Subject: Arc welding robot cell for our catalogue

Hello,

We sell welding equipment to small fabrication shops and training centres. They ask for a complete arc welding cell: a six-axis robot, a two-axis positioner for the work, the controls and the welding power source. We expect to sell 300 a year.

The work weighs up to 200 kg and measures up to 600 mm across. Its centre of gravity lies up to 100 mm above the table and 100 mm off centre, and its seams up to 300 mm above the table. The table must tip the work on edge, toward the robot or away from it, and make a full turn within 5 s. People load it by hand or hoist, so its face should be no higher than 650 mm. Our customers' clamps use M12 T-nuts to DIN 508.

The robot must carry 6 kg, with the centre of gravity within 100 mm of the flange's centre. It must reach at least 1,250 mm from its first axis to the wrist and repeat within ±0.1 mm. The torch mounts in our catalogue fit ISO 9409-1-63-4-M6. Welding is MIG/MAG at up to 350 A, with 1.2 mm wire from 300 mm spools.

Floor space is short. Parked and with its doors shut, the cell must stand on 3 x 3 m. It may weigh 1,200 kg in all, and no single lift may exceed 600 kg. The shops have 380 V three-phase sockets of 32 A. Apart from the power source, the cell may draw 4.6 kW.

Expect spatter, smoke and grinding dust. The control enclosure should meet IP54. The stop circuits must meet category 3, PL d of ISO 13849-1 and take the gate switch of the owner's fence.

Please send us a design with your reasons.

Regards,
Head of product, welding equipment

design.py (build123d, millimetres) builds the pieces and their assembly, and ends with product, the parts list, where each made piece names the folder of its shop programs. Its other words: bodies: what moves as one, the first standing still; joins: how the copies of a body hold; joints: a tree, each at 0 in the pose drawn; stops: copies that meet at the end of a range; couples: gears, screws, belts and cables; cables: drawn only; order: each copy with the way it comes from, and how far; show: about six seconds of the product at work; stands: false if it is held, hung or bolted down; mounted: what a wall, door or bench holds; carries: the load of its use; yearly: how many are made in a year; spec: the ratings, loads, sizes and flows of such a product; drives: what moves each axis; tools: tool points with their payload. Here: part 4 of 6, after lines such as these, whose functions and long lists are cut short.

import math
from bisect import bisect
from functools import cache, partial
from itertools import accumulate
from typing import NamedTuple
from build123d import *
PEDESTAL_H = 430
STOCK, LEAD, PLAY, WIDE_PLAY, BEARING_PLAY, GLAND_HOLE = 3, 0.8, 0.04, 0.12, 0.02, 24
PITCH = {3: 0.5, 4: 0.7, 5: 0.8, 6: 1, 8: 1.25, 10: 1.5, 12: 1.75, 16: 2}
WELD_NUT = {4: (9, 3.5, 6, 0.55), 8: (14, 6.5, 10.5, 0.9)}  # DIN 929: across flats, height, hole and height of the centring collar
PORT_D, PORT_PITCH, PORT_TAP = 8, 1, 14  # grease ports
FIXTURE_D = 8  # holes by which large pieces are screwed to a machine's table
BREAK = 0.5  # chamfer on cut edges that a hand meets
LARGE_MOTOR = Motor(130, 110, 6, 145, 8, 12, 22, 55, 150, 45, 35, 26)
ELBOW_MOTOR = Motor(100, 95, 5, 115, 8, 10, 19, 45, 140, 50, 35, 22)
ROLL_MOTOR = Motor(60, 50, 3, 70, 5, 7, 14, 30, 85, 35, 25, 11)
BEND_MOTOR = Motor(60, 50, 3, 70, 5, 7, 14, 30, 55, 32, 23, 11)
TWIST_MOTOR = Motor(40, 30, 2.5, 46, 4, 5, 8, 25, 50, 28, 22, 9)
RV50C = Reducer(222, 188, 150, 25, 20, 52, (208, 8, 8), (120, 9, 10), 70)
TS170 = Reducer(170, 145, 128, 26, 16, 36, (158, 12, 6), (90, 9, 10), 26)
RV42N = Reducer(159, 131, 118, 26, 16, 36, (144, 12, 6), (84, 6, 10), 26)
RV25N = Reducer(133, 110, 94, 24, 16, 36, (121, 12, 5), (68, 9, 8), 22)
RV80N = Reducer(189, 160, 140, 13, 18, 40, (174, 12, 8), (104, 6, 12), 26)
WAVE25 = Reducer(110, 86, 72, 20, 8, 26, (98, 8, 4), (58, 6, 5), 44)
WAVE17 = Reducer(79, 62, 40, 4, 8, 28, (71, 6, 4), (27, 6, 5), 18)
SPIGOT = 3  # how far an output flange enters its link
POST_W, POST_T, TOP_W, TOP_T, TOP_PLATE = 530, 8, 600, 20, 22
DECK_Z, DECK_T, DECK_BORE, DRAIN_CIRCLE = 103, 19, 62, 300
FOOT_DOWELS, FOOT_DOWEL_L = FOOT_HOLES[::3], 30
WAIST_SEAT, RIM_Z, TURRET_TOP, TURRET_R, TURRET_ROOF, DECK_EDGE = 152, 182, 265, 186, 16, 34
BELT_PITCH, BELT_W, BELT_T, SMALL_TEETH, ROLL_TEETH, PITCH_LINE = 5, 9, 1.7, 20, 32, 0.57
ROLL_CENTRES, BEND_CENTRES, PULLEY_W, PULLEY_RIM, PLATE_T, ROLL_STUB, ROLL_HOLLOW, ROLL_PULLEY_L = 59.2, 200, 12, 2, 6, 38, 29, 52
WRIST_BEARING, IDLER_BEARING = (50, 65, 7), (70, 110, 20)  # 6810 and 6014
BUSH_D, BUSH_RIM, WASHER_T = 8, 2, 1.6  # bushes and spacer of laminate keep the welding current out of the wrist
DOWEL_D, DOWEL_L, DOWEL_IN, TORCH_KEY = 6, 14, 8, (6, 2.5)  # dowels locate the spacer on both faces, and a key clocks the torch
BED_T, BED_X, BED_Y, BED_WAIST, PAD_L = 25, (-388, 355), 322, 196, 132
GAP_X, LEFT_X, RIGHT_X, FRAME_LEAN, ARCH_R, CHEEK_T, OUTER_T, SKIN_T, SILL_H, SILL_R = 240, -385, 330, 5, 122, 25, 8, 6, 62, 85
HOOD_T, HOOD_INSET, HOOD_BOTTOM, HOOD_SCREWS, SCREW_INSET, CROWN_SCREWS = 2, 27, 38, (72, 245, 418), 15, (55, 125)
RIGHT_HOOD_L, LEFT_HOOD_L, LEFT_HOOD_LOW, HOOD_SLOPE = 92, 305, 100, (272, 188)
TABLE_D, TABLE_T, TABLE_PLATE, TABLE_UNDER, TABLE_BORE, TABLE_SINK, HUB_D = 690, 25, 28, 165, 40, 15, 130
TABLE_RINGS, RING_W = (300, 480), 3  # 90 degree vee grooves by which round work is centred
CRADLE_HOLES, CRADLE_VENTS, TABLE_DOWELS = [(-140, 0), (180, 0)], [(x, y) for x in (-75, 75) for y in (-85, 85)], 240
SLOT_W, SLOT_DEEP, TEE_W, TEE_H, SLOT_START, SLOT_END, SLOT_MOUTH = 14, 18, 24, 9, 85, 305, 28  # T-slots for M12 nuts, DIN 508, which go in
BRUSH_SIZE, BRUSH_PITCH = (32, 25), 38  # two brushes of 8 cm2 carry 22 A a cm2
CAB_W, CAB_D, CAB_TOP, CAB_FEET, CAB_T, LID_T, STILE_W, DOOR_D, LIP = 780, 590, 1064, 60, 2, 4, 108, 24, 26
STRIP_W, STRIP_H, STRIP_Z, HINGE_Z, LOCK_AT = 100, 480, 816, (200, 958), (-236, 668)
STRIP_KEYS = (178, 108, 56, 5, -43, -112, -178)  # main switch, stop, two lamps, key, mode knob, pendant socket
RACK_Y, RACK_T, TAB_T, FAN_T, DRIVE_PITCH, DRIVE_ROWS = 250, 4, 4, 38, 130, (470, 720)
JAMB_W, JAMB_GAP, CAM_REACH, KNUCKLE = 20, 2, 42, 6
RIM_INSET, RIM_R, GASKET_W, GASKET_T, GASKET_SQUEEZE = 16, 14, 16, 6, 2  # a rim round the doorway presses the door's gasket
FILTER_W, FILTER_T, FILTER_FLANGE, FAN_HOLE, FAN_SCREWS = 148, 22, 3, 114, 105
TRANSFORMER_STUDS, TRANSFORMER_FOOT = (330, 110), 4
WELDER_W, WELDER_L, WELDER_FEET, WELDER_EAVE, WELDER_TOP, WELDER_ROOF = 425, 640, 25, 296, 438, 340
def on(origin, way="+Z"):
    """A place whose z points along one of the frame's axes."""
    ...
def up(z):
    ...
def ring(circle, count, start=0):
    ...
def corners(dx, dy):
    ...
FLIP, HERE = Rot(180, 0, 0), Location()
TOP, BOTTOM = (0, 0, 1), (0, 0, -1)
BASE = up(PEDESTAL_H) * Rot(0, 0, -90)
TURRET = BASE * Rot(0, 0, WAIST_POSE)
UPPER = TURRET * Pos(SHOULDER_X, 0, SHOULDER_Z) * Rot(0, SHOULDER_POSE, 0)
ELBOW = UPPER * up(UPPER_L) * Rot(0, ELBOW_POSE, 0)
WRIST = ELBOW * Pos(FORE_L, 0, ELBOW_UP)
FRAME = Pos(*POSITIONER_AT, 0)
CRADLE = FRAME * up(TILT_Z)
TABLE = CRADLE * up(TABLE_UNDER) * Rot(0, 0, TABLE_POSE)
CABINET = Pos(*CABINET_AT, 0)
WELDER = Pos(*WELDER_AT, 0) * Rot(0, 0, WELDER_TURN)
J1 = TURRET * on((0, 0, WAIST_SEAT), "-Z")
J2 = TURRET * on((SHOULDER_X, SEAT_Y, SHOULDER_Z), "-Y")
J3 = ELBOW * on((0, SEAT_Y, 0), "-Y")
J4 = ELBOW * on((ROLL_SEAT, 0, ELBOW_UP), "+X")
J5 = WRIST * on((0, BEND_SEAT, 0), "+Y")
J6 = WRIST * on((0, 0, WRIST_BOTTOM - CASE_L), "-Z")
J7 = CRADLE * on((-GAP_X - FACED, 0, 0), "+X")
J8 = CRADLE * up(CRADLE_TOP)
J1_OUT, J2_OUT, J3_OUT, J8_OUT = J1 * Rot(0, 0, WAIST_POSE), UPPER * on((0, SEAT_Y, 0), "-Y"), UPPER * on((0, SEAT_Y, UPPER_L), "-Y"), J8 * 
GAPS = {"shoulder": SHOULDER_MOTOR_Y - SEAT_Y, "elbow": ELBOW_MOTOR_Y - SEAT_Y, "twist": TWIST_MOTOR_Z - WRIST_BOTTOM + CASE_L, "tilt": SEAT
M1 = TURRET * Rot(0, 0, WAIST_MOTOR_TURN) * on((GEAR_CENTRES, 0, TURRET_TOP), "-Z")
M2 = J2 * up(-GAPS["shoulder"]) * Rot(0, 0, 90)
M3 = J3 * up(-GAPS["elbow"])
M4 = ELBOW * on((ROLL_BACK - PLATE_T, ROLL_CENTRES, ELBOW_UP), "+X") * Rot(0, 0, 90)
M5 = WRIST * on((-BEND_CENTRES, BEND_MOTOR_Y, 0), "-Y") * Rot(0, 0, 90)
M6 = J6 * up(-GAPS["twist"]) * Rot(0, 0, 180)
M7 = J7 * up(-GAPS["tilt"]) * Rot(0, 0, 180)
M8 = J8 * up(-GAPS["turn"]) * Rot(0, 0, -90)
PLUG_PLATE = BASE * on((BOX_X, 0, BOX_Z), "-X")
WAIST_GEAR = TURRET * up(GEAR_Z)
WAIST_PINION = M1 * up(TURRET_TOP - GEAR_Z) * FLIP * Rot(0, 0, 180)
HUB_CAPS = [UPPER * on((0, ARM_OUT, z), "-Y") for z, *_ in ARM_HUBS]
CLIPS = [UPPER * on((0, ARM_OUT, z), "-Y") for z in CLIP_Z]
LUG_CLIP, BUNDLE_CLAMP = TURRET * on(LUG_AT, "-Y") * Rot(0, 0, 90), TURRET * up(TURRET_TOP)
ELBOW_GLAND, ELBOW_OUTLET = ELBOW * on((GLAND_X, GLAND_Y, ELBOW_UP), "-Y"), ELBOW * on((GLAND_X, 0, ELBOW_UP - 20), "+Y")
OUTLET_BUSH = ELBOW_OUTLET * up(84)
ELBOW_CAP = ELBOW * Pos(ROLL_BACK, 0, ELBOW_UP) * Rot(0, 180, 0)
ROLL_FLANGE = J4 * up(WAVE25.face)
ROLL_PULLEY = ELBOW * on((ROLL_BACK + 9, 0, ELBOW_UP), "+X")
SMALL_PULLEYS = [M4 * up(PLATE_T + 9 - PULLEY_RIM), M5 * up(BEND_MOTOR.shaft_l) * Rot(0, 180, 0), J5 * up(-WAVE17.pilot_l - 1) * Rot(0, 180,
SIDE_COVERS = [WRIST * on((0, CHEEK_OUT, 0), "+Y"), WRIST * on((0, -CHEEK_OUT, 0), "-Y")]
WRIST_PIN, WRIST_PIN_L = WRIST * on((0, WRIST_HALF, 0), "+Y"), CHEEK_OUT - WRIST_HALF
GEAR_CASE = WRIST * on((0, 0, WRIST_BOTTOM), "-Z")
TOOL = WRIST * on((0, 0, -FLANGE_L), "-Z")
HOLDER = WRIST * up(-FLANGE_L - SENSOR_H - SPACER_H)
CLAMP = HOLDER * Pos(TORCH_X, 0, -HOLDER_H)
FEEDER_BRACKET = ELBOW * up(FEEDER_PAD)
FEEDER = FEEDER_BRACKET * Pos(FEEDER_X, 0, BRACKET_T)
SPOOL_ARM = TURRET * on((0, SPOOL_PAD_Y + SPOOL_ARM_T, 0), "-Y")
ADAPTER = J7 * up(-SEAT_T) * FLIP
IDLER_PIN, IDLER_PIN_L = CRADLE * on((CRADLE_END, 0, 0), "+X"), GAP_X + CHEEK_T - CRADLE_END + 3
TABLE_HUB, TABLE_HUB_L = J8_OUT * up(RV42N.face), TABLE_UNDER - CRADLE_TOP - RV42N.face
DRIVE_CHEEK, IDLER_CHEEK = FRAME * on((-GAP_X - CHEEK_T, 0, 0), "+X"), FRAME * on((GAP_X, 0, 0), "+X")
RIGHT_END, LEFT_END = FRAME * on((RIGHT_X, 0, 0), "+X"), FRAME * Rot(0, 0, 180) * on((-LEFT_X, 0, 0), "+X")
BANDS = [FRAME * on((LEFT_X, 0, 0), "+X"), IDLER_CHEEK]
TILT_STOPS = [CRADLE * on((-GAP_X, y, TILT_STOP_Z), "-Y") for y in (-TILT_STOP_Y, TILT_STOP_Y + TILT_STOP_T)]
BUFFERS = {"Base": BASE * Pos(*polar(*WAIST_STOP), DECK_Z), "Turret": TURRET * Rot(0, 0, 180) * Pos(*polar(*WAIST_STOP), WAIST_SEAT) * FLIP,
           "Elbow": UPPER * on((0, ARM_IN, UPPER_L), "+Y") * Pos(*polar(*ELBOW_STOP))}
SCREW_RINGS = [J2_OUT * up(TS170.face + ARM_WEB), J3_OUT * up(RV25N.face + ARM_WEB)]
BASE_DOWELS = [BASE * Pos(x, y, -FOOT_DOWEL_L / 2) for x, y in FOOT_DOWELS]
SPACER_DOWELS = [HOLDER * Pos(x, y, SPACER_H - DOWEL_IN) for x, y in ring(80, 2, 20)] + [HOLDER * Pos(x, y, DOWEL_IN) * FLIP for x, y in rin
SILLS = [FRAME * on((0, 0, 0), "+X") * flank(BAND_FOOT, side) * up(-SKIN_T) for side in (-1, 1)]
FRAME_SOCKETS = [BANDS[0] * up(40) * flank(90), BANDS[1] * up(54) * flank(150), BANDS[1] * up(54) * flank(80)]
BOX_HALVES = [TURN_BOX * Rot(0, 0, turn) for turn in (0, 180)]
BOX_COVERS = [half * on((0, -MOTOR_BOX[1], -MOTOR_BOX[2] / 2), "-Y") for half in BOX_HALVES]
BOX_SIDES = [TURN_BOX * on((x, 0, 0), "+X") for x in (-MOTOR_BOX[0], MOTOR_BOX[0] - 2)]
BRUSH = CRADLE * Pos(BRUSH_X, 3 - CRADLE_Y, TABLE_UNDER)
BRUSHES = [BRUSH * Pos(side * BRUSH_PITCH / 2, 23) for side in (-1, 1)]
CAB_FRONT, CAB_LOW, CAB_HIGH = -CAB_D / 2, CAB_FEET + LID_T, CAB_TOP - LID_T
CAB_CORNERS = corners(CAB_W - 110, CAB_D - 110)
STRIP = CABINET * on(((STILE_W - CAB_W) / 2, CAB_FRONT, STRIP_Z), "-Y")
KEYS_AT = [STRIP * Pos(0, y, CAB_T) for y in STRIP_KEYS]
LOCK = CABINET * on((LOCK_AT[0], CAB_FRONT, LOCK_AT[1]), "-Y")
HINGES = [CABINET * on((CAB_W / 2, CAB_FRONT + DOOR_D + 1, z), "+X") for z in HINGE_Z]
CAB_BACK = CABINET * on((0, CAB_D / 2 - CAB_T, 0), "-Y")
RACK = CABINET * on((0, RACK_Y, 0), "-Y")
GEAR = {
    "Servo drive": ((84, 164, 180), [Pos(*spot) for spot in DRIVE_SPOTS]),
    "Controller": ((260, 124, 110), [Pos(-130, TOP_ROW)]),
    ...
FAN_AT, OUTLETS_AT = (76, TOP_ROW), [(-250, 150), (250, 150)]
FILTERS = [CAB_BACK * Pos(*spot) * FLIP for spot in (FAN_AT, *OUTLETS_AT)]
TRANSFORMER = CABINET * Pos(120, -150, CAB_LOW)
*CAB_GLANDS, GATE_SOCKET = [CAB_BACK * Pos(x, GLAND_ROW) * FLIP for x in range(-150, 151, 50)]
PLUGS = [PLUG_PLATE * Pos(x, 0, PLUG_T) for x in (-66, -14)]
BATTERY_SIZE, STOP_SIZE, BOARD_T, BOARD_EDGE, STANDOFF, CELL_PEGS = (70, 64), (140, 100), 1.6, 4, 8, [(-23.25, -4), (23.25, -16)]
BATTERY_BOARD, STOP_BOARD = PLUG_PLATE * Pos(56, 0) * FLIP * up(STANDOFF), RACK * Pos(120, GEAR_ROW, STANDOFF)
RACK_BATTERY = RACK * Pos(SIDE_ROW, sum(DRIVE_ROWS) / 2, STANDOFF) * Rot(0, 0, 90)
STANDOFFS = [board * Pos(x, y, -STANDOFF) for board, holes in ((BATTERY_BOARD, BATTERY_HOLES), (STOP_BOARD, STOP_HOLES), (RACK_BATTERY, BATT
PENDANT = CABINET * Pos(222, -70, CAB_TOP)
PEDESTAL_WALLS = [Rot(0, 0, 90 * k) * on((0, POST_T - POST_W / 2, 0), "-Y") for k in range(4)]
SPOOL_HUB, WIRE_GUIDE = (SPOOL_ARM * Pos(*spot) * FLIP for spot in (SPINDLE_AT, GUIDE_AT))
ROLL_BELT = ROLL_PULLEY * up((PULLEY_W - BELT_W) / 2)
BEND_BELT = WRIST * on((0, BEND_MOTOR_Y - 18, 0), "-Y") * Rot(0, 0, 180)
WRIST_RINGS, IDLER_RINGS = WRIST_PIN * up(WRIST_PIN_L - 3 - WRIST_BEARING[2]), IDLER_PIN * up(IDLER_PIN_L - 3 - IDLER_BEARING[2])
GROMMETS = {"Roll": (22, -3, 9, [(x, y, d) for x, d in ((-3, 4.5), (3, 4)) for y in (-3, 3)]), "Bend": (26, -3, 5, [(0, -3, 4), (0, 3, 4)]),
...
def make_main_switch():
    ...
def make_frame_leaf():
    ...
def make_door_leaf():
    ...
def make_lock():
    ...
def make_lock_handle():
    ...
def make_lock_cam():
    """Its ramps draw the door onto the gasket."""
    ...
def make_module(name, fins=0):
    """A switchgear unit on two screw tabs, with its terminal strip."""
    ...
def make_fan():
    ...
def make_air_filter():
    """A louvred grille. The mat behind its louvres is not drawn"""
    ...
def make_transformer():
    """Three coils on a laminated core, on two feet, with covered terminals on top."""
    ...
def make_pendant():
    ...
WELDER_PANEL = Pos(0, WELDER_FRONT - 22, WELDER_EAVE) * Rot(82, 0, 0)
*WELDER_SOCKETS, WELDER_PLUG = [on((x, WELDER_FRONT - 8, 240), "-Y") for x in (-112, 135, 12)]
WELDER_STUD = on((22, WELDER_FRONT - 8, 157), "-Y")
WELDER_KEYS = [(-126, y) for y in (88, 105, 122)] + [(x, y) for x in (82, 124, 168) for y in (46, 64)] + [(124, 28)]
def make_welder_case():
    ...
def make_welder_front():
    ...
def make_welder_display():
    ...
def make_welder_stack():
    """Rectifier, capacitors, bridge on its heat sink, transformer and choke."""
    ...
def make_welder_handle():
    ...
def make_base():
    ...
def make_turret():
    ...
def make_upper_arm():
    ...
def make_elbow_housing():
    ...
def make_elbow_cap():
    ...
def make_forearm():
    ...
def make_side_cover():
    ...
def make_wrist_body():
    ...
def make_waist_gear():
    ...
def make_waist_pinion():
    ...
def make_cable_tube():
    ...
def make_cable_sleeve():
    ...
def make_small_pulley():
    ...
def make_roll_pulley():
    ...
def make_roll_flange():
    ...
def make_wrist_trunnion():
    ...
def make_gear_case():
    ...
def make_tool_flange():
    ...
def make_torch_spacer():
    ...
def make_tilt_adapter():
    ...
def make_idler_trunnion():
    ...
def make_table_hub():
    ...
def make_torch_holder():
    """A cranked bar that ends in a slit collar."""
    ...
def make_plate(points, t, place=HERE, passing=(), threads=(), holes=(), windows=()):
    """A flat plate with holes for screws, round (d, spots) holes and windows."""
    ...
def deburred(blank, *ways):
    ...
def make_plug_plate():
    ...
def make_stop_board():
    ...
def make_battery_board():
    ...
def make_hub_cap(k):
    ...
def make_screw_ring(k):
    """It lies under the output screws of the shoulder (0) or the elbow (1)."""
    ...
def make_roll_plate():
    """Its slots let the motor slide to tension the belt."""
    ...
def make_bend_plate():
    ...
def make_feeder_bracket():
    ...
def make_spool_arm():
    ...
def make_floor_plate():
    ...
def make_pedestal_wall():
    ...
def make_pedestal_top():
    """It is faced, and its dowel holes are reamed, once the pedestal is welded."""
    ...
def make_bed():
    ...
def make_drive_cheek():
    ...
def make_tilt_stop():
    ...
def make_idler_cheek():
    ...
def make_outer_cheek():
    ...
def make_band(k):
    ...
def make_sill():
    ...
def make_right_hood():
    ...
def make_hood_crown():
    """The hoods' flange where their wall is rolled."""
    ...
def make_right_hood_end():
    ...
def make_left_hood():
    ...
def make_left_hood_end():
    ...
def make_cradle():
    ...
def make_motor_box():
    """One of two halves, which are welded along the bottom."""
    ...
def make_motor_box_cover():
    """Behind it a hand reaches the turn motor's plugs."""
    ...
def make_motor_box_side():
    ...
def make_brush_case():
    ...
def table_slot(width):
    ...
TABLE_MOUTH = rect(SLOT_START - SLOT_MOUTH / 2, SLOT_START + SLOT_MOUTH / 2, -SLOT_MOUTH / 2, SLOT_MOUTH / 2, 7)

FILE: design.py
def make_table():
    """Both faces are machined. The underside stays bright and dry, as the earth brushes run on it."""
    floor = TABLE_T - SLOT_DEEP
    with BuildPart() as p:
        rod(TABLE_D, 0, TABLE_T)
        break_edges(p, TOP, BOTTOM)
        cut(FIXTURE_D, 0, TABLE_T, spots=ring(TABLE_DOWELS, 4, 45))
        seat(TABLE_BORE, TABLE_T + 1, up(TABLE_T))
        for k in range(4):
            for points, top in ((table_slot(SLOT_W), TABLE_T), (table_slot(TEE_W), floor + TEE_H), (TABLE_MOUTH, TABLE_T)):
                prism(points, floor, top, Rot(0, 0, 90 * k), Mode.SUBTRACT)
            for points in (table_slot(SLOT_W), TABLE_MOUTH):
                tapered(points, [(TABLE_T - BREAK, 0), (TABLE_T + BREAK, -2 * BREAK)], Rot(0, 0, 90 * k), Mode.SUBTRACT)
        for d in TABLE_RINGS:
            spin([(d / 2, TABLE_T - RING_W / 2), ((d + RING_W) / 2, TABLE_T), ((d - RING_W) / 2, TABLE_T)], mode=Mode.SUBTRACT)
        clearance("Table screw", TABLE, sink=TABLE_SINK)
        zero_holes("Table", TABLE)
    return p.part


# Control cabinet

STILE_X, JAMB_Y = STILE_W - CAB_W / 2, CAB_FRONT + DOOR_D + JAMB_GAP
RIM_W, RIM_H, RIM_D = CAB_W - STILE_W - 2 * RIM_INSET, CAB_HIGH - CAB_LOW - 2 * RIM_INSET, JAMB_Y - CAB_FRONT - CAB_T - GASKET_T + GASKET_SQUEEZE
DOORWAY = CABINET * on((STILE_W / 2, JAMB_Y, (CAB_LOW + CAB_HIGH) / 2), "-Y")
DOOR_RIMS = [DOORWAY * Rot(0, 0, turn) for turn in (0, 180)]
DOOR_HEADS = [CABINET * on((0, JAMB_Y + CAB_T, z), "-Y") for z in (CAB_LOW, CAB_HIGH - LIP)]


def make_door_gasket():
    line, wide = centred(RIM_W - CAB_T, RIM_H - CAB_T, RIM_R - CAB_T / 2), GASKET_W / 2
    with BuildPart() as p:
        prism(shifted(line, -wide), RIM_D - GASKET_SQUEEZE, RIM_D - GASKET_SQUEEZE + GASKET_T)
        prism(shifted(line, wide), 0, DOOR_D + GASKET_T, mode=Mode.SUBTRACT)
    return p.part


def make_door_rim():
    """One of two halves, which stand on edge round the doorway."""
    x, z = RIM_W / 2, RIM_H / 2
    with BuildPart() as p:
        fold([(-x, 0), (-x, -z, RIM_R), (x, -z, RIM_R), (x, 0)], CAB_T, 0, RIM_D)
    return p.part


def make_door_head():
    """It closes the doorway's top or bottom, in the plane of the jambs."""
    return make_plate(rect(STILE_X + JAMB_W, CAB_W / 2 - LIP, 0, LIP), CAB_T)


def make_cabinet_left():
    x, y = CAB_W / 2, CAB_D / 2
    with BuildPart() as p:
        fold([(LIP - x, y), (-x, y), (-x, -y), (STILE_X, -y), (STILE_X, JAMB_Y), (STILE_X + JAMB_W, JAMB_Y)], CAB_T, CAB_LOW, CAB_HIGH)
        prism(centred(60, STRIP_H - 50, 8), -CAB_T, 0, within(CABINET, STRIP), Mode.SUBTRACT)
        nut_holes("Strip screw", CABINET)
    return p.part


def make_cabinet_right():
    x, y = CAB_W / 2, CAB_D / 2
    with BuildPart() as p:
        fold([(x - LIP, DOOR_D + 2 - y), (x, DOOR_D + 2 - y), (x, y), (x - LIP, y)], CAB_T, CAB_LOW, CAB_HIGH)
        nut_holes("Side hinge screw", CABINET)
    return p.part


def make_cabinet_back():
    *glands, socket = [tuple(within(CAB_BACK, at).position)[:2] for at in (*CAB_GLANDS, GATE_SOCKET)]
    holes = [(GLAND_HOLE, glands), (22.4, [socket]), (FAN_HOLE, [FAN_AT, *OUTLETS_AT])]
    with BuildPart() as p:
        add(make_plate(rect(6 - CAB_W / 2, CAB_W / 2 - 6, CAB_LOW, CAB_HIGH), CAB_T, CAB_BACK, ["Fan screw"], holes=holes))
        nut_holes("Outlet screw", CAB_BACK)
    return p.part


def lid_blank():
    return make_plate(centred(CAB_W, CAB_D, 4), LID_T, holes=[(WELD_NUT[8][2], CAB_CORNERS)])


def make_cabinet_lid():
    return deburred(lid_blank(), TOP, BOTTOM)


def make_cabinet_door():
    x0, x1, z0, z1, back = STILE_X + 3, CAB_W / 2, CAB_LOW + 3, CAB_HIGH - 3, CAB_FRONT + DOOR_D
    with BuildPart() as p:
        fold([(x0, back), (x0, CAB_FRONT), (x1, CAB_FRONT), (x1, back)], CAB_T, z0 + 2 * CAB_T, z1 - 2 * CAB_T)
        fold([(back, z1), (CAB_FRONT, z1), (CAB_FRONT, z0), (back, z0)], CAB_T, x0 + 2 * CAB_T, x1 - 2 * CAB_T, on((0, 0, 0), "+X"))
        cut(19, -CAB_T, 0, within(CABINET, LOCK))
        clearance("Lock screw", CABINET)
        nut_holes("Door hinge screw", CABINET)
    return p.part


def strip_blank():
    return make_plate(centred(STRIP_W, STRIP_H, 8), CAB_T, STRIP, ["Strip screw"], holes=[(22.4, [(0, y) for y in STRIP_KEYS])])


def make_switch_strip():
    return deburred(strip_blank(), TOP)


RACK_SCREWS = ("Servo drive screw", "Controller screw", "Supply screw", "Switchgear screw")
RACK_POSTS = [tuple(within(RACK, at).position)[:2] for at in STANDOFFS[4:]]


def make_mounting_plate():
    back = CAB_D / 2 - 2 * CAB_T
    with BuildPart() as p:
        fold([(-350, back - RACK_T), (-320, back - RACK_T), (-320, RACK_Y), (320, RACK_Y), (320, back - RACK_T), (350, back - RACK_T)], RACK_T, 150, CAB_HIGH - 30)
        for name in RACK_SCREWS:
            tapped(name, CABINET, through=RACK_T)
        cut(3, -RACK_T, 0, within(CABINET, RACK), RACK_POSTS)
        prism(centred(128, 128, 8), -RACK_T, 0, within(CABINET, RACK) * Pos(*FAN_AT), Mode.SUBTRACT)
    return p.part


if __name__ == "__main__":
    floor_plate = make_floor_plate()
    pedestal_wall = make_pedestal_wall()
    pedestal_top = make_pedestal_top()
    base = make_base()
    plug_plate = make_plug_plate()
    power_plug = make_plug()
    signal_plug = make_plug()
    standoff = make_standoff()
    battery_board = make_battery_board()
    shaft_seal = make_shaft_seal()
    turret = make_turret()
    waist_reducer_case = make_reducer_case(RV50C)
    waist_reducer_output = make_reducer_carrier(RV50C)
    waist_reducer_input = make_waist_input()
    waist_o_ring = make_o_ring(RV50C)
    waist_gear = make_waist_gear()
    waist_pinion = make_waist_pinion()
    cable_tube = make_cable_tube()
    large_stator = make_stator(LARGE_MOTOR)
    large_brake = make_brake(LARGE_MOTOR)
    large_motor_ring = make_motor_ring(LARGE_MOTOR)
    large_encoder = make_encoder(LARGE_MOTOR)
    large_rotor = make_rotor(LARGE_MOTOR)
    shoulder_reducer_case = make_reducer_case(TS170)
    shoulder_reducer_output = make_reducer_carrier(TS170)
    shoulder_reducer_input = make_input_gear(TS170, LARGE_MOTOR, GAPS["shoulder"], "Shoulder input screw", M2)
    shoulder_o_ring = make_o_ring(TS170)
    grease_plug = make_grease_plug()
    bundle_clamp = make_bundle_clamp()
    conduit_clip = make_conduit_clip()
    spool_arm = make_spool_arm()
    spool_hub = make_spool_hub()
    wire_guide = make_wire_guide()
    upper_arm = make_upper_arm()
    shoulder_hub_cap = make_hub_cap(0)
    elbow_hub_cap = make_hub_cap(1)
    elbow_housing = make_elbow_housing()
    elbow_cap = make_elbow_cap()
    elbow_reducer_case = make_reducer_case(RV25N)
    elbow_reducer_output = make_reducer_carrier(RV25N)
    elbow_reducer_input = make_input_gear(RV25N, ELBOW_MOTOR, GAPS["elbow"], "Elbow input screw", M3)
    elbow_o_ring = make_o_ring(RV25N)
    elbow_stator = make_stator(ELBOW_MOTOR)
    elbow_brake = make_brake(ELBOW_MOTOR)
    elbow_motor_ring = make_motor_ring(ELBOW_MOTOR)
    elbow_encoder = make_encoder(ELBOW_MOTOR)
    elbow_rotor = make_rotor(ELBOW_MOTOR)
    harness_socket = make_harness_socket()
    outlet_bush = turned([(8, 0), (9.5, 0), (10.2, 1.5), (10.2, 10), (8, 10)])
    roll_reducer_case = make_reducer_case(WAVE25)
    roll_reducer_output = make_reducer_carrier(WAVE25)
    roll_reducer_input = make_roll_input()
    roll_stator = make_stator(ROLL_MOTOR)
    roll_brake = make_brake(ROLL_MOTOR)
    roll_encoder = make_encoder(ROLL_MOTOR)
    roll_rotor = make_rotor(ROLL_MOTOR)
    roll_plate = make_roll_plate()
    roll_pulley = make_roll_pulley()
    small_pulley = make_small_pulley()
    roll_belt = make_belt(ROLL_TEETH, ROLL_CENTRES)
    feeder_bracket = make_feeder_bracket()
    feeder_frame = make_feeder_frame()
    feeder_plate = make_feeder_plate()
    feed_roll = make_feed_roll()
    feed_knob = make_feed_knob()
    roll_flange = make_roll_flange()
    cable_sleeve = make_cable_sleeve()
    forearm = make_forearm()
    side_cover = make_side_cover()
    bend_reducer_case = make_reducer_case(WAVE17)
    bend_reducer_output = make_reducer_carrier(WAVE17)
    bend_reducer_input = make_bend_input()
    bend_stator = make_stator(BEND_MOTOR)
    bend_brake = make_brake(BEND_MOTOR)
    bend_encoder = make_encoder(BEND_MOTOR)
    bend_rotor = make_rotor(BEND_MOTOR)
    bend_plate = make_bend_plate()
    bend_belt = make_belt(SMALL_TEETH, BEND_CENTRES)
    wrist_bearing_outer = make_bearing_ring(WRIST_BEARING, True)
    wrist_bearing_inner = make_bearing_ring(WRIST_BEARING, False)
    wrist_body = make_wrist_body()
    wrist_trunnion = make_wrist_trunnion()
    gear_case = make_gear_case()
    twist_reducer_case = make_reducer_case(WAVE17)
    twist_reducer_output = make_reducer_carrier(WAVE17)
    twist_reducer_input = make_input_gear(WAVE17, TWIST_MOTOR, GAPS["twist"], "Twist input screw", M6)
    twist_stator = make_stator(TWIST_MOTOR)
    twist_brake = make_brake(TWIST_MOTOR)
    twist_encoder = make_encoder(TWIST_MOTOR)
    twist_rotor = make_rotor(TWIST_MOTOR)
    tool_flange = make_tool_flange()
    tool_dowel = make_dowel(DOWEL_D, DOWEL_L)
    base_dowel = make_dowel(FIXTURE_D, FOOT_DOWEL_L)
    buffer = make_buffer()
    shoulder_screw_ring = make_screw_ring(0)
    elbow_screw_ring = make_screw_ring(1)
    holder_washer = turned(rect(3.2, 6, 0, WASHER_T))
    collision_mount = make_collision_mount()
    torch_spacer = make_torch_spacer()
    insulating_bush = make_insulating_bush()
    torch_holder = make_torch_holder()
    torch_body = make_torch_body()
    torch_neck = make_torch_neck()
    torch_nozzle = make_torch_nozzle()
    bed = make_bed()
    drive_cheek = make_drive_cheek()
    idler_cheek = make_idler_cheek()
    outer_cheek = make_outer_cheek()
    drive_band = make_band(0)
    idler_band = make_band(1)
    sill = make_sill()
    tilt_stop = make_tilt_stop()
    hood_crown = make_hood_crown()
    left_hood = make_left_hood()
    left_hood_end = make_left_hood_end()
    right_hood = make_right_hood()
    right_hood_end = make_right_hood_end()
    frame_gland = make_gland(SKIN_T)
    cabinet_gland = make_gland(CAB_T)
    jack_nut = make_nut(12, 18, 10.8)
    tilt_reducer_case = make_reducer_case(RV80N)
    tilt_reducer_output = make_reducer_carrier(RV80N)
    tilt_reducer_input = make_input_gear(RV80N, LARGE_MOTOR, GAPS["tilt"], "Tilt input screw", M7)
    tilt_o_ring = make_o_ring(RV80N)
    tilt_adapter = make_tilt_adapter()

    idler_bearing_outer = make_bearing_ring(IDLER_BEARING, True)
    idler_bearing_inner = make_bearing_ring(IDLER_BEARING, False)
    cradle = make_cradle()
    idler_trunnion = make_idler_trunnion()
    turn_reducer_case = make_reducer_case(RV42N)
    turn_reducer_output = make_reducer_carrier(RV42N)
    turn_reducer_input = make_input_gear(RV42N, LARGE_MOTOR, GAPS["turn"], "Turn input screw", M8)
    turn_o_ring = make_o_ring(RV42N)
    roll_grommet = make_grommet(*GROMMETS["Roll"])
    bend_grommet = make_grommet(*GROMMETS["Bend"])
    tilt_grommet = make_grommet(*GROMMETS["Tilt"])
    motor_box = make_motor_box()
    motor_box_side = make_motor_box_side()
    motor_box_cover = make_motor_box_cover()
    brush_case = make_brush_case()
    brush_holder = make_brush_holder()
    earth_brush = make_block(shifted(centred(*BRUSH_SIZE), 0.1), -60, 0)
    table_hub = make_table_hub()
    table = make_table()
    cabinet_lid = make_cabinet_lid()
    cabinet_left = make_cabinet_left()
    cabinet_right = make_cabinet_right()
    cabinet_door = make_cabinet_door()
    door_gasket = make_door_gasket()
    door_rim = make_door_rim()
    door_head = make_door_head()
    small_weld_nut = make_weld_nut(4)
    large_weld_nut = make_weld_nut(8)
    earth_stud = make_earth_stud()
    mains_plug = make_mains_plug()
    cabinet_back = make_cabinet_back()
    mounting_plate = make_mounting_plate()
    switch_strip = make_switch_strip()
    stop_board = make_stop_board()
    levelling_foot = make_foot()
    eye_bolt = make_eye_bolt()
    frame_leaf = make_frame_leaf()
    door_leaf = make_door_leaf()
    door_lock = make_lock()
    lock_handle = make_lock_handle()
    lock_cam = make_lock_cam()
    main_switch = make_main_switch()
    stop_button = make_panel_unit([(14, 0), (14, 10), (9, 10), (9, 18), (20, 18), (20, 32, 9), (0, 32)])
    lamp_button = make_panel_unit([(14.5, 0), (14.5, 9), (11, 9), (11, 14, 3), (0, 14)])
    selector = make_panel_unit([(14.5, 0), (14.5, 9), (7, 11), (7, 26, 2), (0, 26)])
    pendant_socket = make_panel_unit([(19, 0), (19, 18), (14, 20), (12, 36), (0, 36)])
    ring_nut = turned([(11, 0), (15, 0), (15, 5), (11, 5)])
    servo_drive = make_module("Servo drive", 10)
    controller = make_module("Controller")
    power_supply = make_module("Power supply", 6)
    contactor = make_module("Contactor")
    breaker = make_module("Breaker")
    mains_filter = make_module("Mains filter")
    braking_resistor = make_module("Braking resistor")
    safety_controller = make_module("Safety controller")
    fuse_block = make_module("Fuse block")
    terminal_strip = make_module("Terminal strip")
    transformer = make_transformer()
    floor_stud = turned([(0, 0), (5, 0), (5, 1.5), (4, 1.5), (4, 16), (0, 16)])
    transformer_nut = make_nut(8, 13, 6.8)
    fan = make_fan()
    air_filter = make_air_filter()
    pendant = make_pendant()
    welder_case = make_welder_case()
    welder_front = make_welder_front()
    welder_stack = make_welder_stack()
    welder_handle = make_welder_handle()
    welder_display = make_welder_display()
    welder_knob = turned([(0, 0), (20, 0), (20, 4), (15, 5), (13, 24, 3), (0, 24)])
    welder_key = turned([(0, 0), (7, 0), (7, 6, 2), (0, 6)])
    welder_stud = turned([(0, 0), (5, 0), (5, 14), (9, 14), (9, 24, 4), (0, 24)])
    welder_socket = turned([(0, 0), (24, 0), (24, 10), (17, 12), (14, 48), (0, 48)])
    welder_plug = turned([(0, 0), (19, 0), (19, 16), (13, 18), (10, 42), (0, 42)])
    welder_foot = turned([(0, 0), (24, 0), (28, WELDER_FEET), (0, WELDER_FEET)])
    assembly = Compound(children=[
        HERE * floor_plate,  # Floor plate-1
        *[at * pedestal_wall for at in PEDESTAL_WALLS],  # Pedestal wall
        up(PEDESTAL_H - TOP_T) * pedestal_top,  # Pedestal top-1
        *[at * base_dowel for at in BASE_DOWELS],  # Base dowel
        BASE * base,  # Base-1
        *[at * buffer for at in BUFFERS.values()],  # Buffer
        PLUG_PLATE * plug_plate,  # Plug plate-1
        PLUGS[0] * power_plug,  # Power plug-1
        PLUGS[1] * signal_plug,  # Signal plug-1
        *[at * standoff for at in STANDOFFS],  # Standoff
        *[at * battery_board for at in (BATTERY_BOARD, RACK_BATTERY)],  # Battery board
        BASE * up(DECK_Z - SPIGOT - 8) * shaft_seal,  # Shaft seal-1
        TURRET * turret,  # Turret-1
        J1 * waist_reducer_case,  # Waist reducer case-1
        J1_OUT * waist_reducer_output,  # Waist reducer output-1
        J1 * waist_reducer_input,  # Waist reducer input-1
        J1 * waist_o_ring,  # Waist O-ring-1
        WAIST_GEAR * waist_gear,  # Waist gear-1
        WAIST_PINION * waist_pinion,  # Waist pinion-1
        TURRET * up(TURRET_TOP) * cable_tube,  # Cable tube-1
        M1 * large_stator,  # Large stator-1
        M1 * large_brake,  # Large brake-1
        M1 * large_motor_ring,  # Large motor ring-1
        M1 * large_encoder,  # Large encoder-1
        M1 * large_rotor,  # Large rotor-1
        J2 * shoulder_reducer_case,  # Shoulder reducer case-1
        J2_OUT * shoulder_reducer_output,  # Shoulder reducer output-1
        M2 * shoulder_reducer_input,  # Shoulder reducer input-1
        J2 * shoulder_o_ring,  # Shoulder O-ring-1
        M2 * large_stator,  # Large stator-2
        M2 * large_brake,  # Large brake-2
        M2 * large_motor_ring,  # Large motor ring-2
        M2 * large_encoder,  # Large encoder-2
        M2 * large_rotor,  # Large rotor-2
        *[at * grease_plug for at in [at for at, _ in TURRET_PORTS]],  # Grease plug
        BUNDLE_CLAMP * bundle_clamp,  # Bundle clamp-1
        LUG_CLIP * conduit_clip,  # Conduit clip-1
        SPOOL_ARM * spool_arm,  # Spool arm-1
        SPOOL_HUB * spool_hub,  # Spool hub-1
        WIRE_GUIDE * wire_guide,  # Wire guide-1
        UPPER * upper_arm,  # Upper arm-1
        SCREW_RINGS[0] * shoulder_screw_ring,  # Shoulder screw ring-1
        SCREW_RINGS[1] * elbow_screw_ring,  # Elbow screw ring-1
        HUB_CAPS[0] * shoulder_hub_cap,  # Shoulder hub cap-1
        HUB_CAPS[1] * elbow_hub_cap,  # Elbow hub cap-1
        *[at * conduit_clip for at in CLIPS],  # Conduit clip
        ELBOW * elbow_housing,  # Elbow housing-1
        ELBOW_CAP * elbow_cap,  # Elbow cap-1
        J3 * elbow_reducer_case,  # Elbow reducer case-1
        J3_OUT * elbow_reducer_output,  # Elbow reducer output-1
        M3 * elbow_reducer_input,  # Elbow reducer input-1
        J3 * elbow_o_ring,  # Elbow O-ring-1
        M3 * elbow_stator,  # Elbow stator-1
        M3 * elbow_brake,  # Elbow brake-1
        M3 * elbow_motor_ring,  # Elbow motor ring-1
        M3 * elbow_encoder,  # Elbow encoder-1
        M3 * elbow_rotor,  # Elbow rotor-1
        *[at * grease_plug for at in [at for at, _ in ELBOW_PORTS]],  # Grease plug
        ELBOW_GLAND * harness_socket,  # Harness socket-1
        OUTLET_BUSH * outlet_bush,  # Outlet bush-1
        J4 * roll_reducer_case,  # Roll reducer case-1
        J4 * roll_reducer_output,  # Roll reducer output-1
        J4 * roll_reducer_input,  # Roll reducer input-1
        M4 * roll_stator,  # Roll stator-1
        M4 * roll_brake,  # Roll brake-1
        M4 * roll_encoder,  # Roll encoder-1
        M4 * roll_rotor,  # Roll rotor-1
        M4 * roll_plate,  # Roll plate-1
        ROLL_PULLEY * roll_pulley,  # Roll pulley-1
        SMALL_PULLEYS[0] * small_pulley,  # Small pulley-1
        ROLL_BELT * roll_belt,  # Roll belt-1
        FEEDER_BRACKET * feeder_bracket,  # Feeder bracket-1
        FEEDER * feeder_frame,  # Feeder frame-1
        FEEDER * feeder_plate,  # Feeder plate-1
        *[at * feed_roll for at in [FEEDER * roll for roll in FEED_ROLLS]],  # Feed roll
        *[at * feed_knob for at in [FEEDER * knob for knob in FEED_KNOBS]],  # Feed knob
        ROLL_FLANGE * roll_flange,  # Roll flange-1
        ROLL_FLANGE * cable_sleeve,  # Cable sleeve-1
        WRIST * forearm,  # Forearm-1
        *[at * side_cover for at in SIDE_COVERS],  # Side cover
        J5 * bend_reducer_case,  # Bend reducer case-1
        J5 * bend_reducer_output,  # Bend reducer output-1
        J5 * bend_reducer_input,  # Bend reducer input-1
        M5 * bend_stator,  # Bend stator-1
        M5 * bend_brake,  # Bend brake-1
        M5 * bend_encoder,  # Bend encoder-1
        M5 * bend_rotor,  # Bend rotor-1
        M5 * bend_plate,  # Bend plate-1
        SMALL_PULLEYS[1] * small_pulley,  # Small pulley-2
        SMALL_PULLEYS[2] * small_pulley,  # Small pulley-3
        BEND_BELT * bend_belt,  # Bend belt-1
        WRIST_RINGS * wrist_bearing_outer,  # Wrist bearing outer-1
        WRIST_RINGS * wrist_bearing_inner,  # Wrist bearing inner-1
        WRIST * wrist_body,  # Wrist body-1
        WRIST_PIN * wrist_trunnion,  # Wrist trunnion-1
        GEAR_CASE * gear_case,  # Gear case-1
        J6 * twist_reducer_case,  # Twist reducer case-1
        J6 * twist_reducer_output,  # Twist reducer output-1
        M6 * twist_reducer_input,  # Twist reducer input-1
        M6 * twist_stator,  # Twist stator-1
        M6 * twist_brake,  # Twist brake-1
        M6 * twist_encoder,  # Twist encoder-1
        M6 * twist_rotor,  # Twist rotor-1
        TOOL * tool_flange,  # Tool flange-1
        *[at * tool_dowel for at in (TOOL_DOWEL, *SPACER_DOWELS)],  # Tool dowel
        TOOL * collision_mount,  # Collision mount-1
        HOLDER * torch_spacer,  # Torch spacer-1
        *[at * insulating_bush for at in HOLDER_SEATS],  # Insulating bush
        *[at * holder_washer for at in HOLDER_SEATS],  # Holder washer
        HOLDER * torch_holder,  # Torch holder-1
        CLAMP * torch_body,  # Torch body-1
        CLAMP * torch_neck,  # Torch neck-1
        CLAMP * NOZZLE * torch_nozzle,  # Torch nozzle-1
        FRAME * bed,  # Bed-1
        DRIVE_CHEEK * drive_cheek,  # Drive cheek-1
        IDLER_CHEEK * idler_cheek,  # Idler cheek-1
        *[at * outer_cheek for at in (LEFT_END * up(-OUTER_T), RIGHT_END * up(-OUTER_T))],  # Outer cheek
        BANDS[0] * drive_band,  # Drive band-1
        BANDS[1] * idler_band,  # Idler band-1
        *[at * sill for at in SILLS],  # Sill
        *[at * tilt_stop for at in TILT_STOPS],  # Tilt stop
        *[at * hood_crown for at in (LEFT_END, RIGHT_END)],  # Hood crown
        LEFT_END * left_hood,  # Left hood-1
        LEFT_END * left_hood_end,  # Left hood end-1
        RIGHT_END * right_hood,  # Right hood-1
        RIGHT_END * up(RIGHT_HOOD_L - HOOD_T) * right_hood_end,  # Right hood end-1
        *[at * frame_gland for at in FRAME_SOCKETS],  # Frame gland
        *[at * cabinet_gland for at in CAB_GLANDS],  # Cabinet gland
        *[at * jack_nut for at in [FRAME * Pos(*spot, BED_T) for spot in SCREWS["Jack screw"].spots]],  # Jack nut
        J7 * tilt_reducer_case,  # Tilt reducer case-1
        J7 * tilt_reducer_output,  # Tilt reducer output-1
        M7 * tilt_reducer_input,  # Tilt reducer input-1
        J7 * tilt_o_ring,  # Tilt O-ring-1
        ADAPTER * tilt_adapter,  # Tilt adapter-1
        M7 * large_stator,  # Large stator-3
        M7 * large_brake,  # Large brake-3
        M7 * large_motor_ring,  # Large motor ring-3
        M7 * large_encoder,  # Large encoder-3
        M7 * large_rotor,  # Large rotor-3
        *[at * grease_plug for at in [at for at, _ in TILT_PORTS]],  # Grease plug
        *[at * grease_plug for at in [at for at, _ in TURN_PORTS]],  # Grease plug
        IDLER_RINGS * idler_bearing_outer,  # Idler bearing outer-1
        IDLER_RINGS * idler_bearing_inner,  # Idler bearing inner-1
        CRADLE * cradle,  # Cradle-1
        IDLER_PIN * idler_trunnion,  # Idler trunnion-1
        J8 * turn_reducer_case,  # Turn reducer case-1
        J8_OUT * turn_reducer_output,  # Turn reducer output-1
        M8 * turn_reducer_input,  # Turn reducer input-1
        J8 * turn_o_ring,  # Turn O-ring-1
        M8 * large_stator,  # Large stator-4
        M8 * large_brake,  # Large brake-4
        M8 * large_motor_ring,  # Large motor ring-4
        M8 * large_encoder,  # Large encoder-4
        M8 * large_rotor,  # Large rotor-4
        ROLL_FLANGE * roll_grommet,  # Roll grommet-1
        WRIST_PIN * bend_grommet,  # Bend grommet-1
        IDLER_PIN * tilt_grommet,  # Tilt grommet-1
        *[at * motor_box for at in BOX_HALVES],  # Motor box
        *[at * motor_box_side for at in BOX_SIDES],  # Motor box side
        *[at * motor_box_cover for at in BOX_COVERS],  # Motor box cover
        CRADLE * brush_case,  # Brush case-1
        BRUSH * brush_holder,  # Brush holder-1
        *[at * earth_brush for at in BRUSHES],  # Earth brush
        TABLE_HUB * table_hub,  # Table hub-1
        TABLE * table,  # Table-1
        *[at * cabinet_lid for at in (CABINET * up(CAB_FEET), CABINET * up(CAB_HIGH))],  # Cabinet lid
        CABINET * cabinet_left,  # Cabinet left-1
        CABINET * cabinet_right,  # Cabinet right-1
        CABINET * cabinet_door,  # Cabinet door-1
        DOORWAY * door_gasket,  # Door gasket-1
        *[at * door_rim for at in DOOR_RIMS],  # Door rim
        *[at * door_head for at in DOOR_HEADS],  # Door head
        *[at * small_weld_nut for at in behind("Strip screw") + behind("Side hinge screw")],  # Small weld nut
        *[at * small_weld_nut for at in behind("Door hinge screw") + behind("Outlet screw")],  # Small weld nut
        *[at * small_weld_nut for at in behind("Front cover screw") + behind("Back cover screw")],  # Small weld nut
        *[at * large_weld_nut for at in LID_NUTS + behind("Earth screw")],  # Large weld nut
        *[at * earth_stud for at in EARTH_STUDS],  # Earth stud
        DOOR_STUD * earth_stud,  # Earth stud-6
        *[at * mains_plug for at in MAINS_PLUGS],  # Mains plug
        CAB_BACK * cabinet_back,  # Cabinet back-1
        CABINET * mounting_plate,  # Mounting plate-1
        STRIP * switch_strip,  # Switch strip-1
        STOP_BOARD * stop_board,  # Stop board-1
        *[at * levelling_foot for at in [CABINET * Pos(*spot, CAB_FEET) for spot in CAB_CORNERS]],  # Levelling foot
        *[at * eye_bolt for at in [CABINET * Pos(*spot, CAB_TOP) for spot in CAB_CORNERS]],  # Eye bolt
        *[at * frame_leaf for at in HINGES],  # Frame leaf
        *[at * door_leaf for at in HINGES],  # Door leaf
        LOCK * door_lock,  # Door lock-1
        LOCK * lock_handle,  # Lock handle-1
        LOCK * lock_cam,  # Lock cam-1
        KEYS_AT[0] * main_switch,  # Main switch-1
        KEYS_AT[1] * stop_button,  # Stop button-1
        *[at * lamp_button for at in KEYS_AT[2:4]],  # Lamp button
        *[at * selector for at in KEYS_AT[4:6]],  # Selector
        KEYS_AT[6] * pendant_socket,  # Pendant socket-1
        GATE_SOCKET * pendant_socket,  # Gate socket-1
        *[at * up(-CAB_T - 5) * ring_nut for at in (*KEYS_AT, GATE_SOCKET)],  # Ring nut
        *[RACK * at * servo_drive for at in GEAR["Servo drive"][1]],  # Servo drive
        *[RACK * at * controller for at in GEAR["Controller"][1]],  # Controller
        *[RACK * at * power_supply for at in GEAR["Power supply"][1]],  # Power supply
        *[RACK * at * contactor for at in GEAR["Contactor"][1]],  # Contactor
        *[RACK * at * breaker for at in GEAR["Breaker"][1]],  # Breaker
        *[RACK * at * mains_filter for at in GEAR["Mains filter"][1]],  # Mains filter
        *[RACK * at * braking_resistor for at in GEAR["Braking resistor"][1]],  # Braking resistor
        *[RACK * at * safety_controller for at in GEAR["Safety controller"][1]],  # Safety controller
        *[RACK * at * fuse_block for at in GEAR["Fuse block"][1]],  # Fuse block
        *[RACK * at * terminal_strip for at in GEAR["Terminal strip"][1]],  # Terminal strip
        TRANSFORMER * transformer,  # Transformer-1
        *[at * floor_stud for at in FLOOR_STUDS],  # Floor stud
        *[at * up(TRANSFORMER_FOOT) * transformer_nut for at in FLOOR_STUDS],  # Transformer nut
        *[at * air_filter for at in FILTERS],  # Air filter
        CAB_BACK * Pos(*FAN_AT, CAB_T) * fan,  # Fan-1
        PENDANT * pendant,  # Pendant-1
        WELDER * welder_case,  # Welder case-1
        WELDER * welder_front,  # Welder front-1
        WELDER * welder_stack,  # Welder stack-1
        WELDER * welder_handle,  # Welder handle-1
        *[at * welder_display for at in [WELDER * WELDER_PANEL * Pos(x, 108) for x in (-6, 110)]],  # Welder display
        *[at * welder_knob for at in [WELDER * WELDER_PANEL * Pos(x, 44) for x in (-42, 28)]],  # Welder knob
        WELDER * WELDER_PANEL * Pos(-122, 44) * welder_knob,  # Welder selector-1
        WELDER * WELDER_STUD * welder_stud,  # Welder stud-1
        *[at * welder_key for at in [WELDER * WELDER_PANEL * Pos(*spot) for spot in WELDER_KEYS]],  # Welder key
        *[at * welder_socket for at in [WELDER * at for at in WELDER_SOCKETS]],  # Welder socket
        WELDER * WELDER_PLUG * welder_plug,  # Welder plug-1
        *[at * welder_foot for at in [WELDER * Pos(*spot) for spot in corners(WELDER_W - 100, WELDER_L - 80)]],  # Welder foot
        *screws("Foot bolt"),  # Foot bolt
        *screws("Plug plate screw"),  # Plug plate screw
        *screws("Waist output screw"),  # Waist output screw
        *screws("Waist case screw"),  # Waist case screw
        *screws("Waist motor screw"),  # Waist motor screw
        *screws("Waist gear screw"),  # Waist gear screw
        *screws("Waist pinion screw"),  # Waist pinion screw
        *screws("Shoulder case screw"),  # Shoulder case screw
        *screws("Shoulder motor screw"),  # Shoulder motor screw
        *screws("Bundle clamp screw"),  # Bundle clamp screw
        *screws("Lug clip screw"),  # Lug clip screw
        *screws("Spool arm screw"),  # Spool arm screw
        *screws("Spindle screw"),  # Spindle screw
        *screws("Wire guide screw"),  # Wire guide screw
        *screws("Shoulder output screw"),  # Shoulder output screw
        *screws("Elbow output screw"),  # Elbow output screw
        *screws("Base buffer screw"),  # Base buffer screw
        *screws("Turret buffer screw"),  # Turret buffer screw
        *screws("Shoulder buffer screw"),  # Shoulder buffer screw
        *screws("Elbow buffer screw"),  # Elbow buffer screw
        *screws("Shoulder cap screw"),  # Shoulder cap screw
        *screws("Elbow hub screw"),  # Elbow hub screw
        *screws("Conduit clip screw"),  # Conduit clip screw
        *screws("Elbow case screw"),  # Elbow case screw
        *screws("Elbow motor screw"),  # Elbow motor screw
        *screws("Harness socket screw"),  # Harness socket screw
        *screws("Roll case screw"),  # Roll case screw
        *screws("Roll motor screw"),  # Roll motor screw
        *screws("Roll plate screw"),  # Roll plate screw
        *screws("Elbow cap screw"),  # Elbow cap screw
        *screws("Feeder bracket screw"),  # Feeder bracket screw
        *screws("Feeder screw"),  # Feeder screw
        *screws("Roll pulley screw"),  # Roll pulley screw
        *screws("Roll pinion screw"),  # Roll pinion screw
        *screws("Roll output screw"),  # Roll output screw
        *screws("Forearm screw"),  # Forearm screw
        *screws("Bend case screw"),  # Bend case screw
        *screws("Bend motor screw"),  # Bend motor screw
        *screws("Bend plate screw"),  # Bend plate screw
        *screws("Near cover screw"),  # Near cover screw
        *screws("Far cover screw"),  # Far cover screw
        *screws("Bend pinion screw"),  # Bend pinion screw
        *screws("Bend pulley screw"),  # Bend pulley screw
        *screws("Bend output screw"),  # Bend output screw
        *screws("Wrist pin screw"),  # Wrist pin screw
        *screws("Gear case screw"),  # Gear case screw
        *screws("Twist motor screw"),  # Twist motor screw
        *screws("Twist case screw"),  # Twist case screw
        *screws("Twist output screw"),  # Twist output screw
        *screws("Collision mount screw"),  # Collision mount screw
        *screws("Torch holder screw"),  # Torch holder screw
        *screws("Torch clamp screw"),  # Torch clamp screw
        *screws("Shoulder input screw"),  # Shoulder input screw
        *screws("Elbow input screw"),  # Elbow input screw
        *screws("Twist input screw"),  # Twist input screw
        *screws("Tilt input screw"),  # Tilt input screw
        *screws("Turn input screw"),  # Turn input screw
        *screws("Power plug screw"),  # Power plug screw
        *screws("Signal plug screw"),  # Signal plug screw
        *screws("Battery board screw"),  # Battery board screw
        *screws("Lifting hole plug"),  # Lifting hole plug
        *screws("Jack screw"),  # Jack screw
        *screws("Earth screw"),  # Earth screw
        *screws("Tilt case screw"),  # Tilt case screw
        *screws("Tilt adapter screw"),  # Tilt adapter screw
        *screws("Tilt motor screw"),  # Tilt motor screw
        *screws("Left hood screw"),  # Left hood screw
        *screws("Right hood screw"),  # Right hood screw
        *screws("Left crown screw"),  # Left crown screw
        *screws("Right crown screw"),  # Right crown screw
        *screws("Tilt output screw"),  # Tilt output screw
        *screws("Idler pin screw"),  # Idler pin screw
        *screws("Turn case screw"),  # Turn case screw
        *screws("Turn motor screw"),  # Turn motor screw
        *screws("Motor box screw"),  # Motor box screw
        *screws("Front cover screw"),  # Front cover screw
        *screws("Back cover screw"),  # Back cover screw
        *screws("Brush case screw"),  # Brush case screw
        *screws("Brush holder screw"),  # Brush holder screw
        *screws("Table screw"),  # Table screw
        *screws("Strip screw"),  # Strip screw
        *screws("Door hinge screw"),  # Door hinge screw
        *screws("Side hinge screw"),  # Side hinge screw
        *screws("Lock screw"),  # Lock screw
        *screws("Lock cam screw"),  # Lock cam screw
        *screws("Servo drive screw"),  # Servo drive screw
        *screws("Controller screw"),  # Controller screw
        *screws("Supply screw"),  # Supply screw
        *screws("Switchgear screw"),  # Switchgear screw
        *screws("Stop board screw"),  # Stop board screw
        *screws("Rack battery screw"),  # Rack battery screw
        *screws("Fan screw"),  # Fan screw
        *screws("Outlet screw"),  # Outlet screw
    ])

ORANGE, RED_ORANGE, YELLOW_ORANGE, BEIGE = "#f7791c paint", "#f5571f paint", "#fb8c12 paint", "#e6d6a4 paint"
SERVO = "AC servo motor 220 V {}, 3000 rpm (5000 at most), 24 V brake of {} N m, 17-bit multi-turn absolute encoder, shaft seal"
MOTORS = {"Large": SERVO.format("2 kW 6.4 N m, flange 130", 12), "Elbow": SERVO.format("1 kW 3.2 N m, flange 100", 7.8), "Roll": SERVO.format("400 W 1.27 N m, flange 60", 1.27),
          "Bend": SERVO.format("200 W 0.64 N m, flange 60", 1.27), "Twist": SERVO.format("100 W 0.32 N m, flange 40", 0.32)}
RATIOS = {"Waist": 32.54, "Shoulder": 125, "Elbow": 81, "Roll": 50, "Bend": 80, "Twist": 50, "Tilt": 171, "Turn": 105}
REDUCERS = {axis: f"{kind}, {RATIOS[axis]}:1, with output bearing and seal" for axis, kind in {
    "Waist": "hollow cycloidal reducer RV-50C", "Shoulder": "cycloidal reducer TS 170", "Elbow": "cycloidal reducer RV-25N", "Roll": "hollow strain wave reducer size 25",
    "Bend": "strain wave reducer size 17", "Twist": "strain wave reducer size 17", "Tilt": "cycloidal reducer RV-80N", "Turn": "cycloidal reducer RV-42N"}.items()}
FEEDER_UNIT, TORCH_NECK = "robot MIG feeder unit 24 V 80 W, 4WD, with gas solenoid, on an insulating foot", "MIG torch neck 350 A with gas nozzle and contact tip"
BRUSH_UNIT, WELDER_UNIT = "pair of sprung copper-graphite earth brushes 32 x 25, 400 A, in an insulated holder", "inverter MIG/MAG power source 380 V 15 kVA 350 A"

HINGE_UNIT, LOCK_UNIT = "cabinet butt hinge 46 x 52 with a stop at 120 degrees", "quarter-turn handle lock in die-cast zinc, IP54, freed by a key, with a detent at each end"


def made(folder, material, finish):
    return {"folder": folder, "material": material, "finish": finish}


def bought(name, finish, grams=None, threads=None, **more):
    return {key: value for key, value in {"bought": name, "finish": finish, "grams": grams, "threads": threads, **more}.items() if value}


def point(place, x=0, y=0, z=0):
    return [round(v, 3) for v in (place * Pos(x, y, z)).position]


def heading(place, x=0, y=0, z=1):
    return [round(v, 6) for v in ((place * Pos(x, y, z)).position - place.position).normalized()]


def thread(d, z0, z1, male=False, pitch=None, at=HERE):
    return {"male": male, "d": d, "pitch": pitch or PITCH[d], "from": point(at, z=z0), "to": point(at, z=z1)}


def female(name, place):
    """The threads that a bought unit at this place has for a set of screws."""
    s = SCREWS[name]
    return [thread(s.d, -s.grip, -s.length - (s.kind != "ISO4026") * PITCH[s.d], at=within(place, s.seat) * Pos(x, y)) for x, y in s.spots]


def copies(name, count=None, first=1):
    return [f"{name}-{k}" for k in range(first, first + (count or len(SCREWS[name].spots)))]


PANEL_THREAD = thread(22, 0, -14, True, 1)
# The foundry delivers the A356 links heat-treated to T6
PIECES = {
    "Floor plate": made("floor_plate", "mild steel S235", "#5a4a3c paint"),
    "Pedestal wall": made("pedestal_wall", "mild steel S235", "#181412 paint"),
    "Pedestal top": made("pedestal_top", "mild steel S235", "#2a211c paint"),
    "Base dowel": bought(f"ISO2338 {FIXTURE_D}x{FOOT_DOWEL_L}", "steel"),
    "Base": made("base", "ductile iron", ORANGE),
    "Buffer": bought("stop buffer 32 x 36, polyurethane bonded on a 22 mm steel bush", "black plastic", 90),
    "Plug plate": made("plug_plate", "steel DC01", ORANGE),
    "Power plug": bought("heavy-duty connector size 10B, keyed, 8 poles 16 A, 24 poles 10 A and earth, with bulkhead housing and cable clamp", "grey paint", 330),
    "Signal plug": bought("heavy-duty connector size 10B, keyed, 42 poles 10 A, with bulkhead housing and cable clamp", "grey paint", 330),
    "Standoff": bought("hexagon standoff M3 x 8, male and female", "brass", 2, [thread(3, 0, -4, True), thread(3, STANDOFF, STANDOFF - 6)]),
    "Battery board": made("battery_board", "FR4", "green"),
    "Shaft seal": bought("radial shaft seal 45 x 62 x 8 NBR", "black rubber", material="rubber NBR"),
    "Turret": made("turret", "ductile iron", ORANGE),
    "Waist reducer case": bought(REDUCERS["Waist"], "blackened steel", 6200),

    "Waist reducer output": bought(REDUCERS["Waist"], "steel", 7400, female("Waist output screw", J1_OUT)),
    "Waist reducer input": bought(REDUCERS["Waist"], "steel", 900, female("Waist gear screw", J1)),
    "Waist O-ring": bought("O-ring 185 x 2 NBR", "black rubber", material="rubber NBR"),
    "Waist gear": made("waist_gear", "case-hardening steel 16MnCr5", "steel"),
    "Waist pinion": made("waist_pinion", "case-hardening steel 16MnCr5", "steel"),
    "Cable tube": made("cable_tube", "steel C45", "blackened steel"),
    "Large stator": bought(MOTORS["Large"], "#1d1f22 paint", 5300),
    "Large brake": bought(MOTORS["Large"], "#141414 paint", 1300),
    "Large motor ring": bought("O-ring 109 x 1.5 NBR", "black rubber", material="rubber NBR"),
    "Large encoder": bought(MOTORS["Large"], "black plastic", 400),
    "Large rotor": bought(MOTORS["Large"], "steel", 1700),
    "Shoulder reducer case": bought(REDUCERS["Shoulder"], "blackened steel", 3100),
    "Shoulder reducer output": bought(REDUCERS["Shoulder"], "steel", 7100, female("Shoulder output screw", J2_OUT)),
    "Shoulder reducer input": bought(REDUCERS["Shoulder"], "steel", 800, female("Shoulder input screw", M2)),
    "Shoulder O-ring": bought("O-ring 142 x 2 NBR", "black rubber", material="rubber NBR"),
    "Grease plug": bought("taper plug DIN 906 M8 x 1", "zinc steel", 3, [thread(PORT_D, -0.5, -8.5, True, PORT_PITCH)]),
    "Bundle clamp": bought("cushioned cable clamp 40 mm on a foot", "zinc steel", 45),
    "Conduit clip": bought("stand-off conduit clip 24 mm", "zinc steel", 80),
    "Spool arm": made("spool_arm", "mild steel S235", "#ecd2a4 paint"),
    "Spool hub": bought("wire spool hub 50 mm with brake and hand nut", "black plastic", 520, [thread(12, 0, 26)]),
    "Wire guide": bought("wire conduit inlet guide with quick coupling", "#d8382a plastic", 160, [thread(8, 0, 16)]),
    "Upper arm": made("upper_arm", "aluminium A356", RED_ORANGE),
    "Shoulder screw ring": made("shoulder_screw_ring", "structural steel S355", "zinc steel"),
    "Elbow screw ring": made("elbow_screw_ring", "structural steel S355", "zinc steel"),
    "Shoulder hub cap": made("shoulder_hub_cap", "steel DC01", RED_ORANGE),
    "Elbow hub cap": made("elbow_hub_cap", "steel DC01", RED_ORANGE),
    "Elbow housing": made("elbow_housing", "aluminium A356", RED_ORANGE),
    "Elbow cap": made("elbow_cap", "aluminium A356", RED_ORANGE),
    "Elbow reducer case": bought(REDUCERS["Elbow"], "blackened steel", 1450),
    "Elbow reducer output": bought(REDUCERS["Elbow"], "steel", 2250, female("Elbow output screw", J3_OUT)),
    "Elbow reducer input": bought(REDUCERS["Elbow"], "steel", 450, female("Elbow input screw", M3)),
    "Elbow O-ring": bought("O-ring 107 x 2 NBR", "black rubber", material="rubber NBR"),
    "Elbow stator": bought(MOTORS["Elbow"], "#1d1f22 paint", 2700),
    "Elbow brake": bought(MOTORS["Elbow"], "#141414 paint", 750),
    "Elbow motor ring": bought("O-ring 94 x 1.5 NBR", "black rubber", material="rubber NBR"),
    "Elbow encoder": bought(MOTORS["Elbow"], "black plastic", 250),
    "Elbow rotor": bought(MOTORS["Elbow"], "steel", 800),
    "Harness socket": bought("keyed round bulkhead connector 32 mm, 48 poles, square flange, with conduit plug", "black plastic", 70),
    "Outlet bush": bought("rubber cable bush 20 x 16 x 10", "black rubber", material="rubber EPDM"),
    "Roll reducer case": bought(REDUCERS["Roll"], "blackened steel", 950),
    "Roll reducer output": bought(REDUCERS["Roll"], "steel", 750, female("Roll output screw", J4)),
    "Roll reducer input": bought(REDUCERS["Roll"], "steel", 350),
    "Roll stator": bought(MOTORS["Roll"], "#1d1f22 paint", 950),
    "Roll brake": bought(MOTORS["Roll"], "#141414 paint", 380),
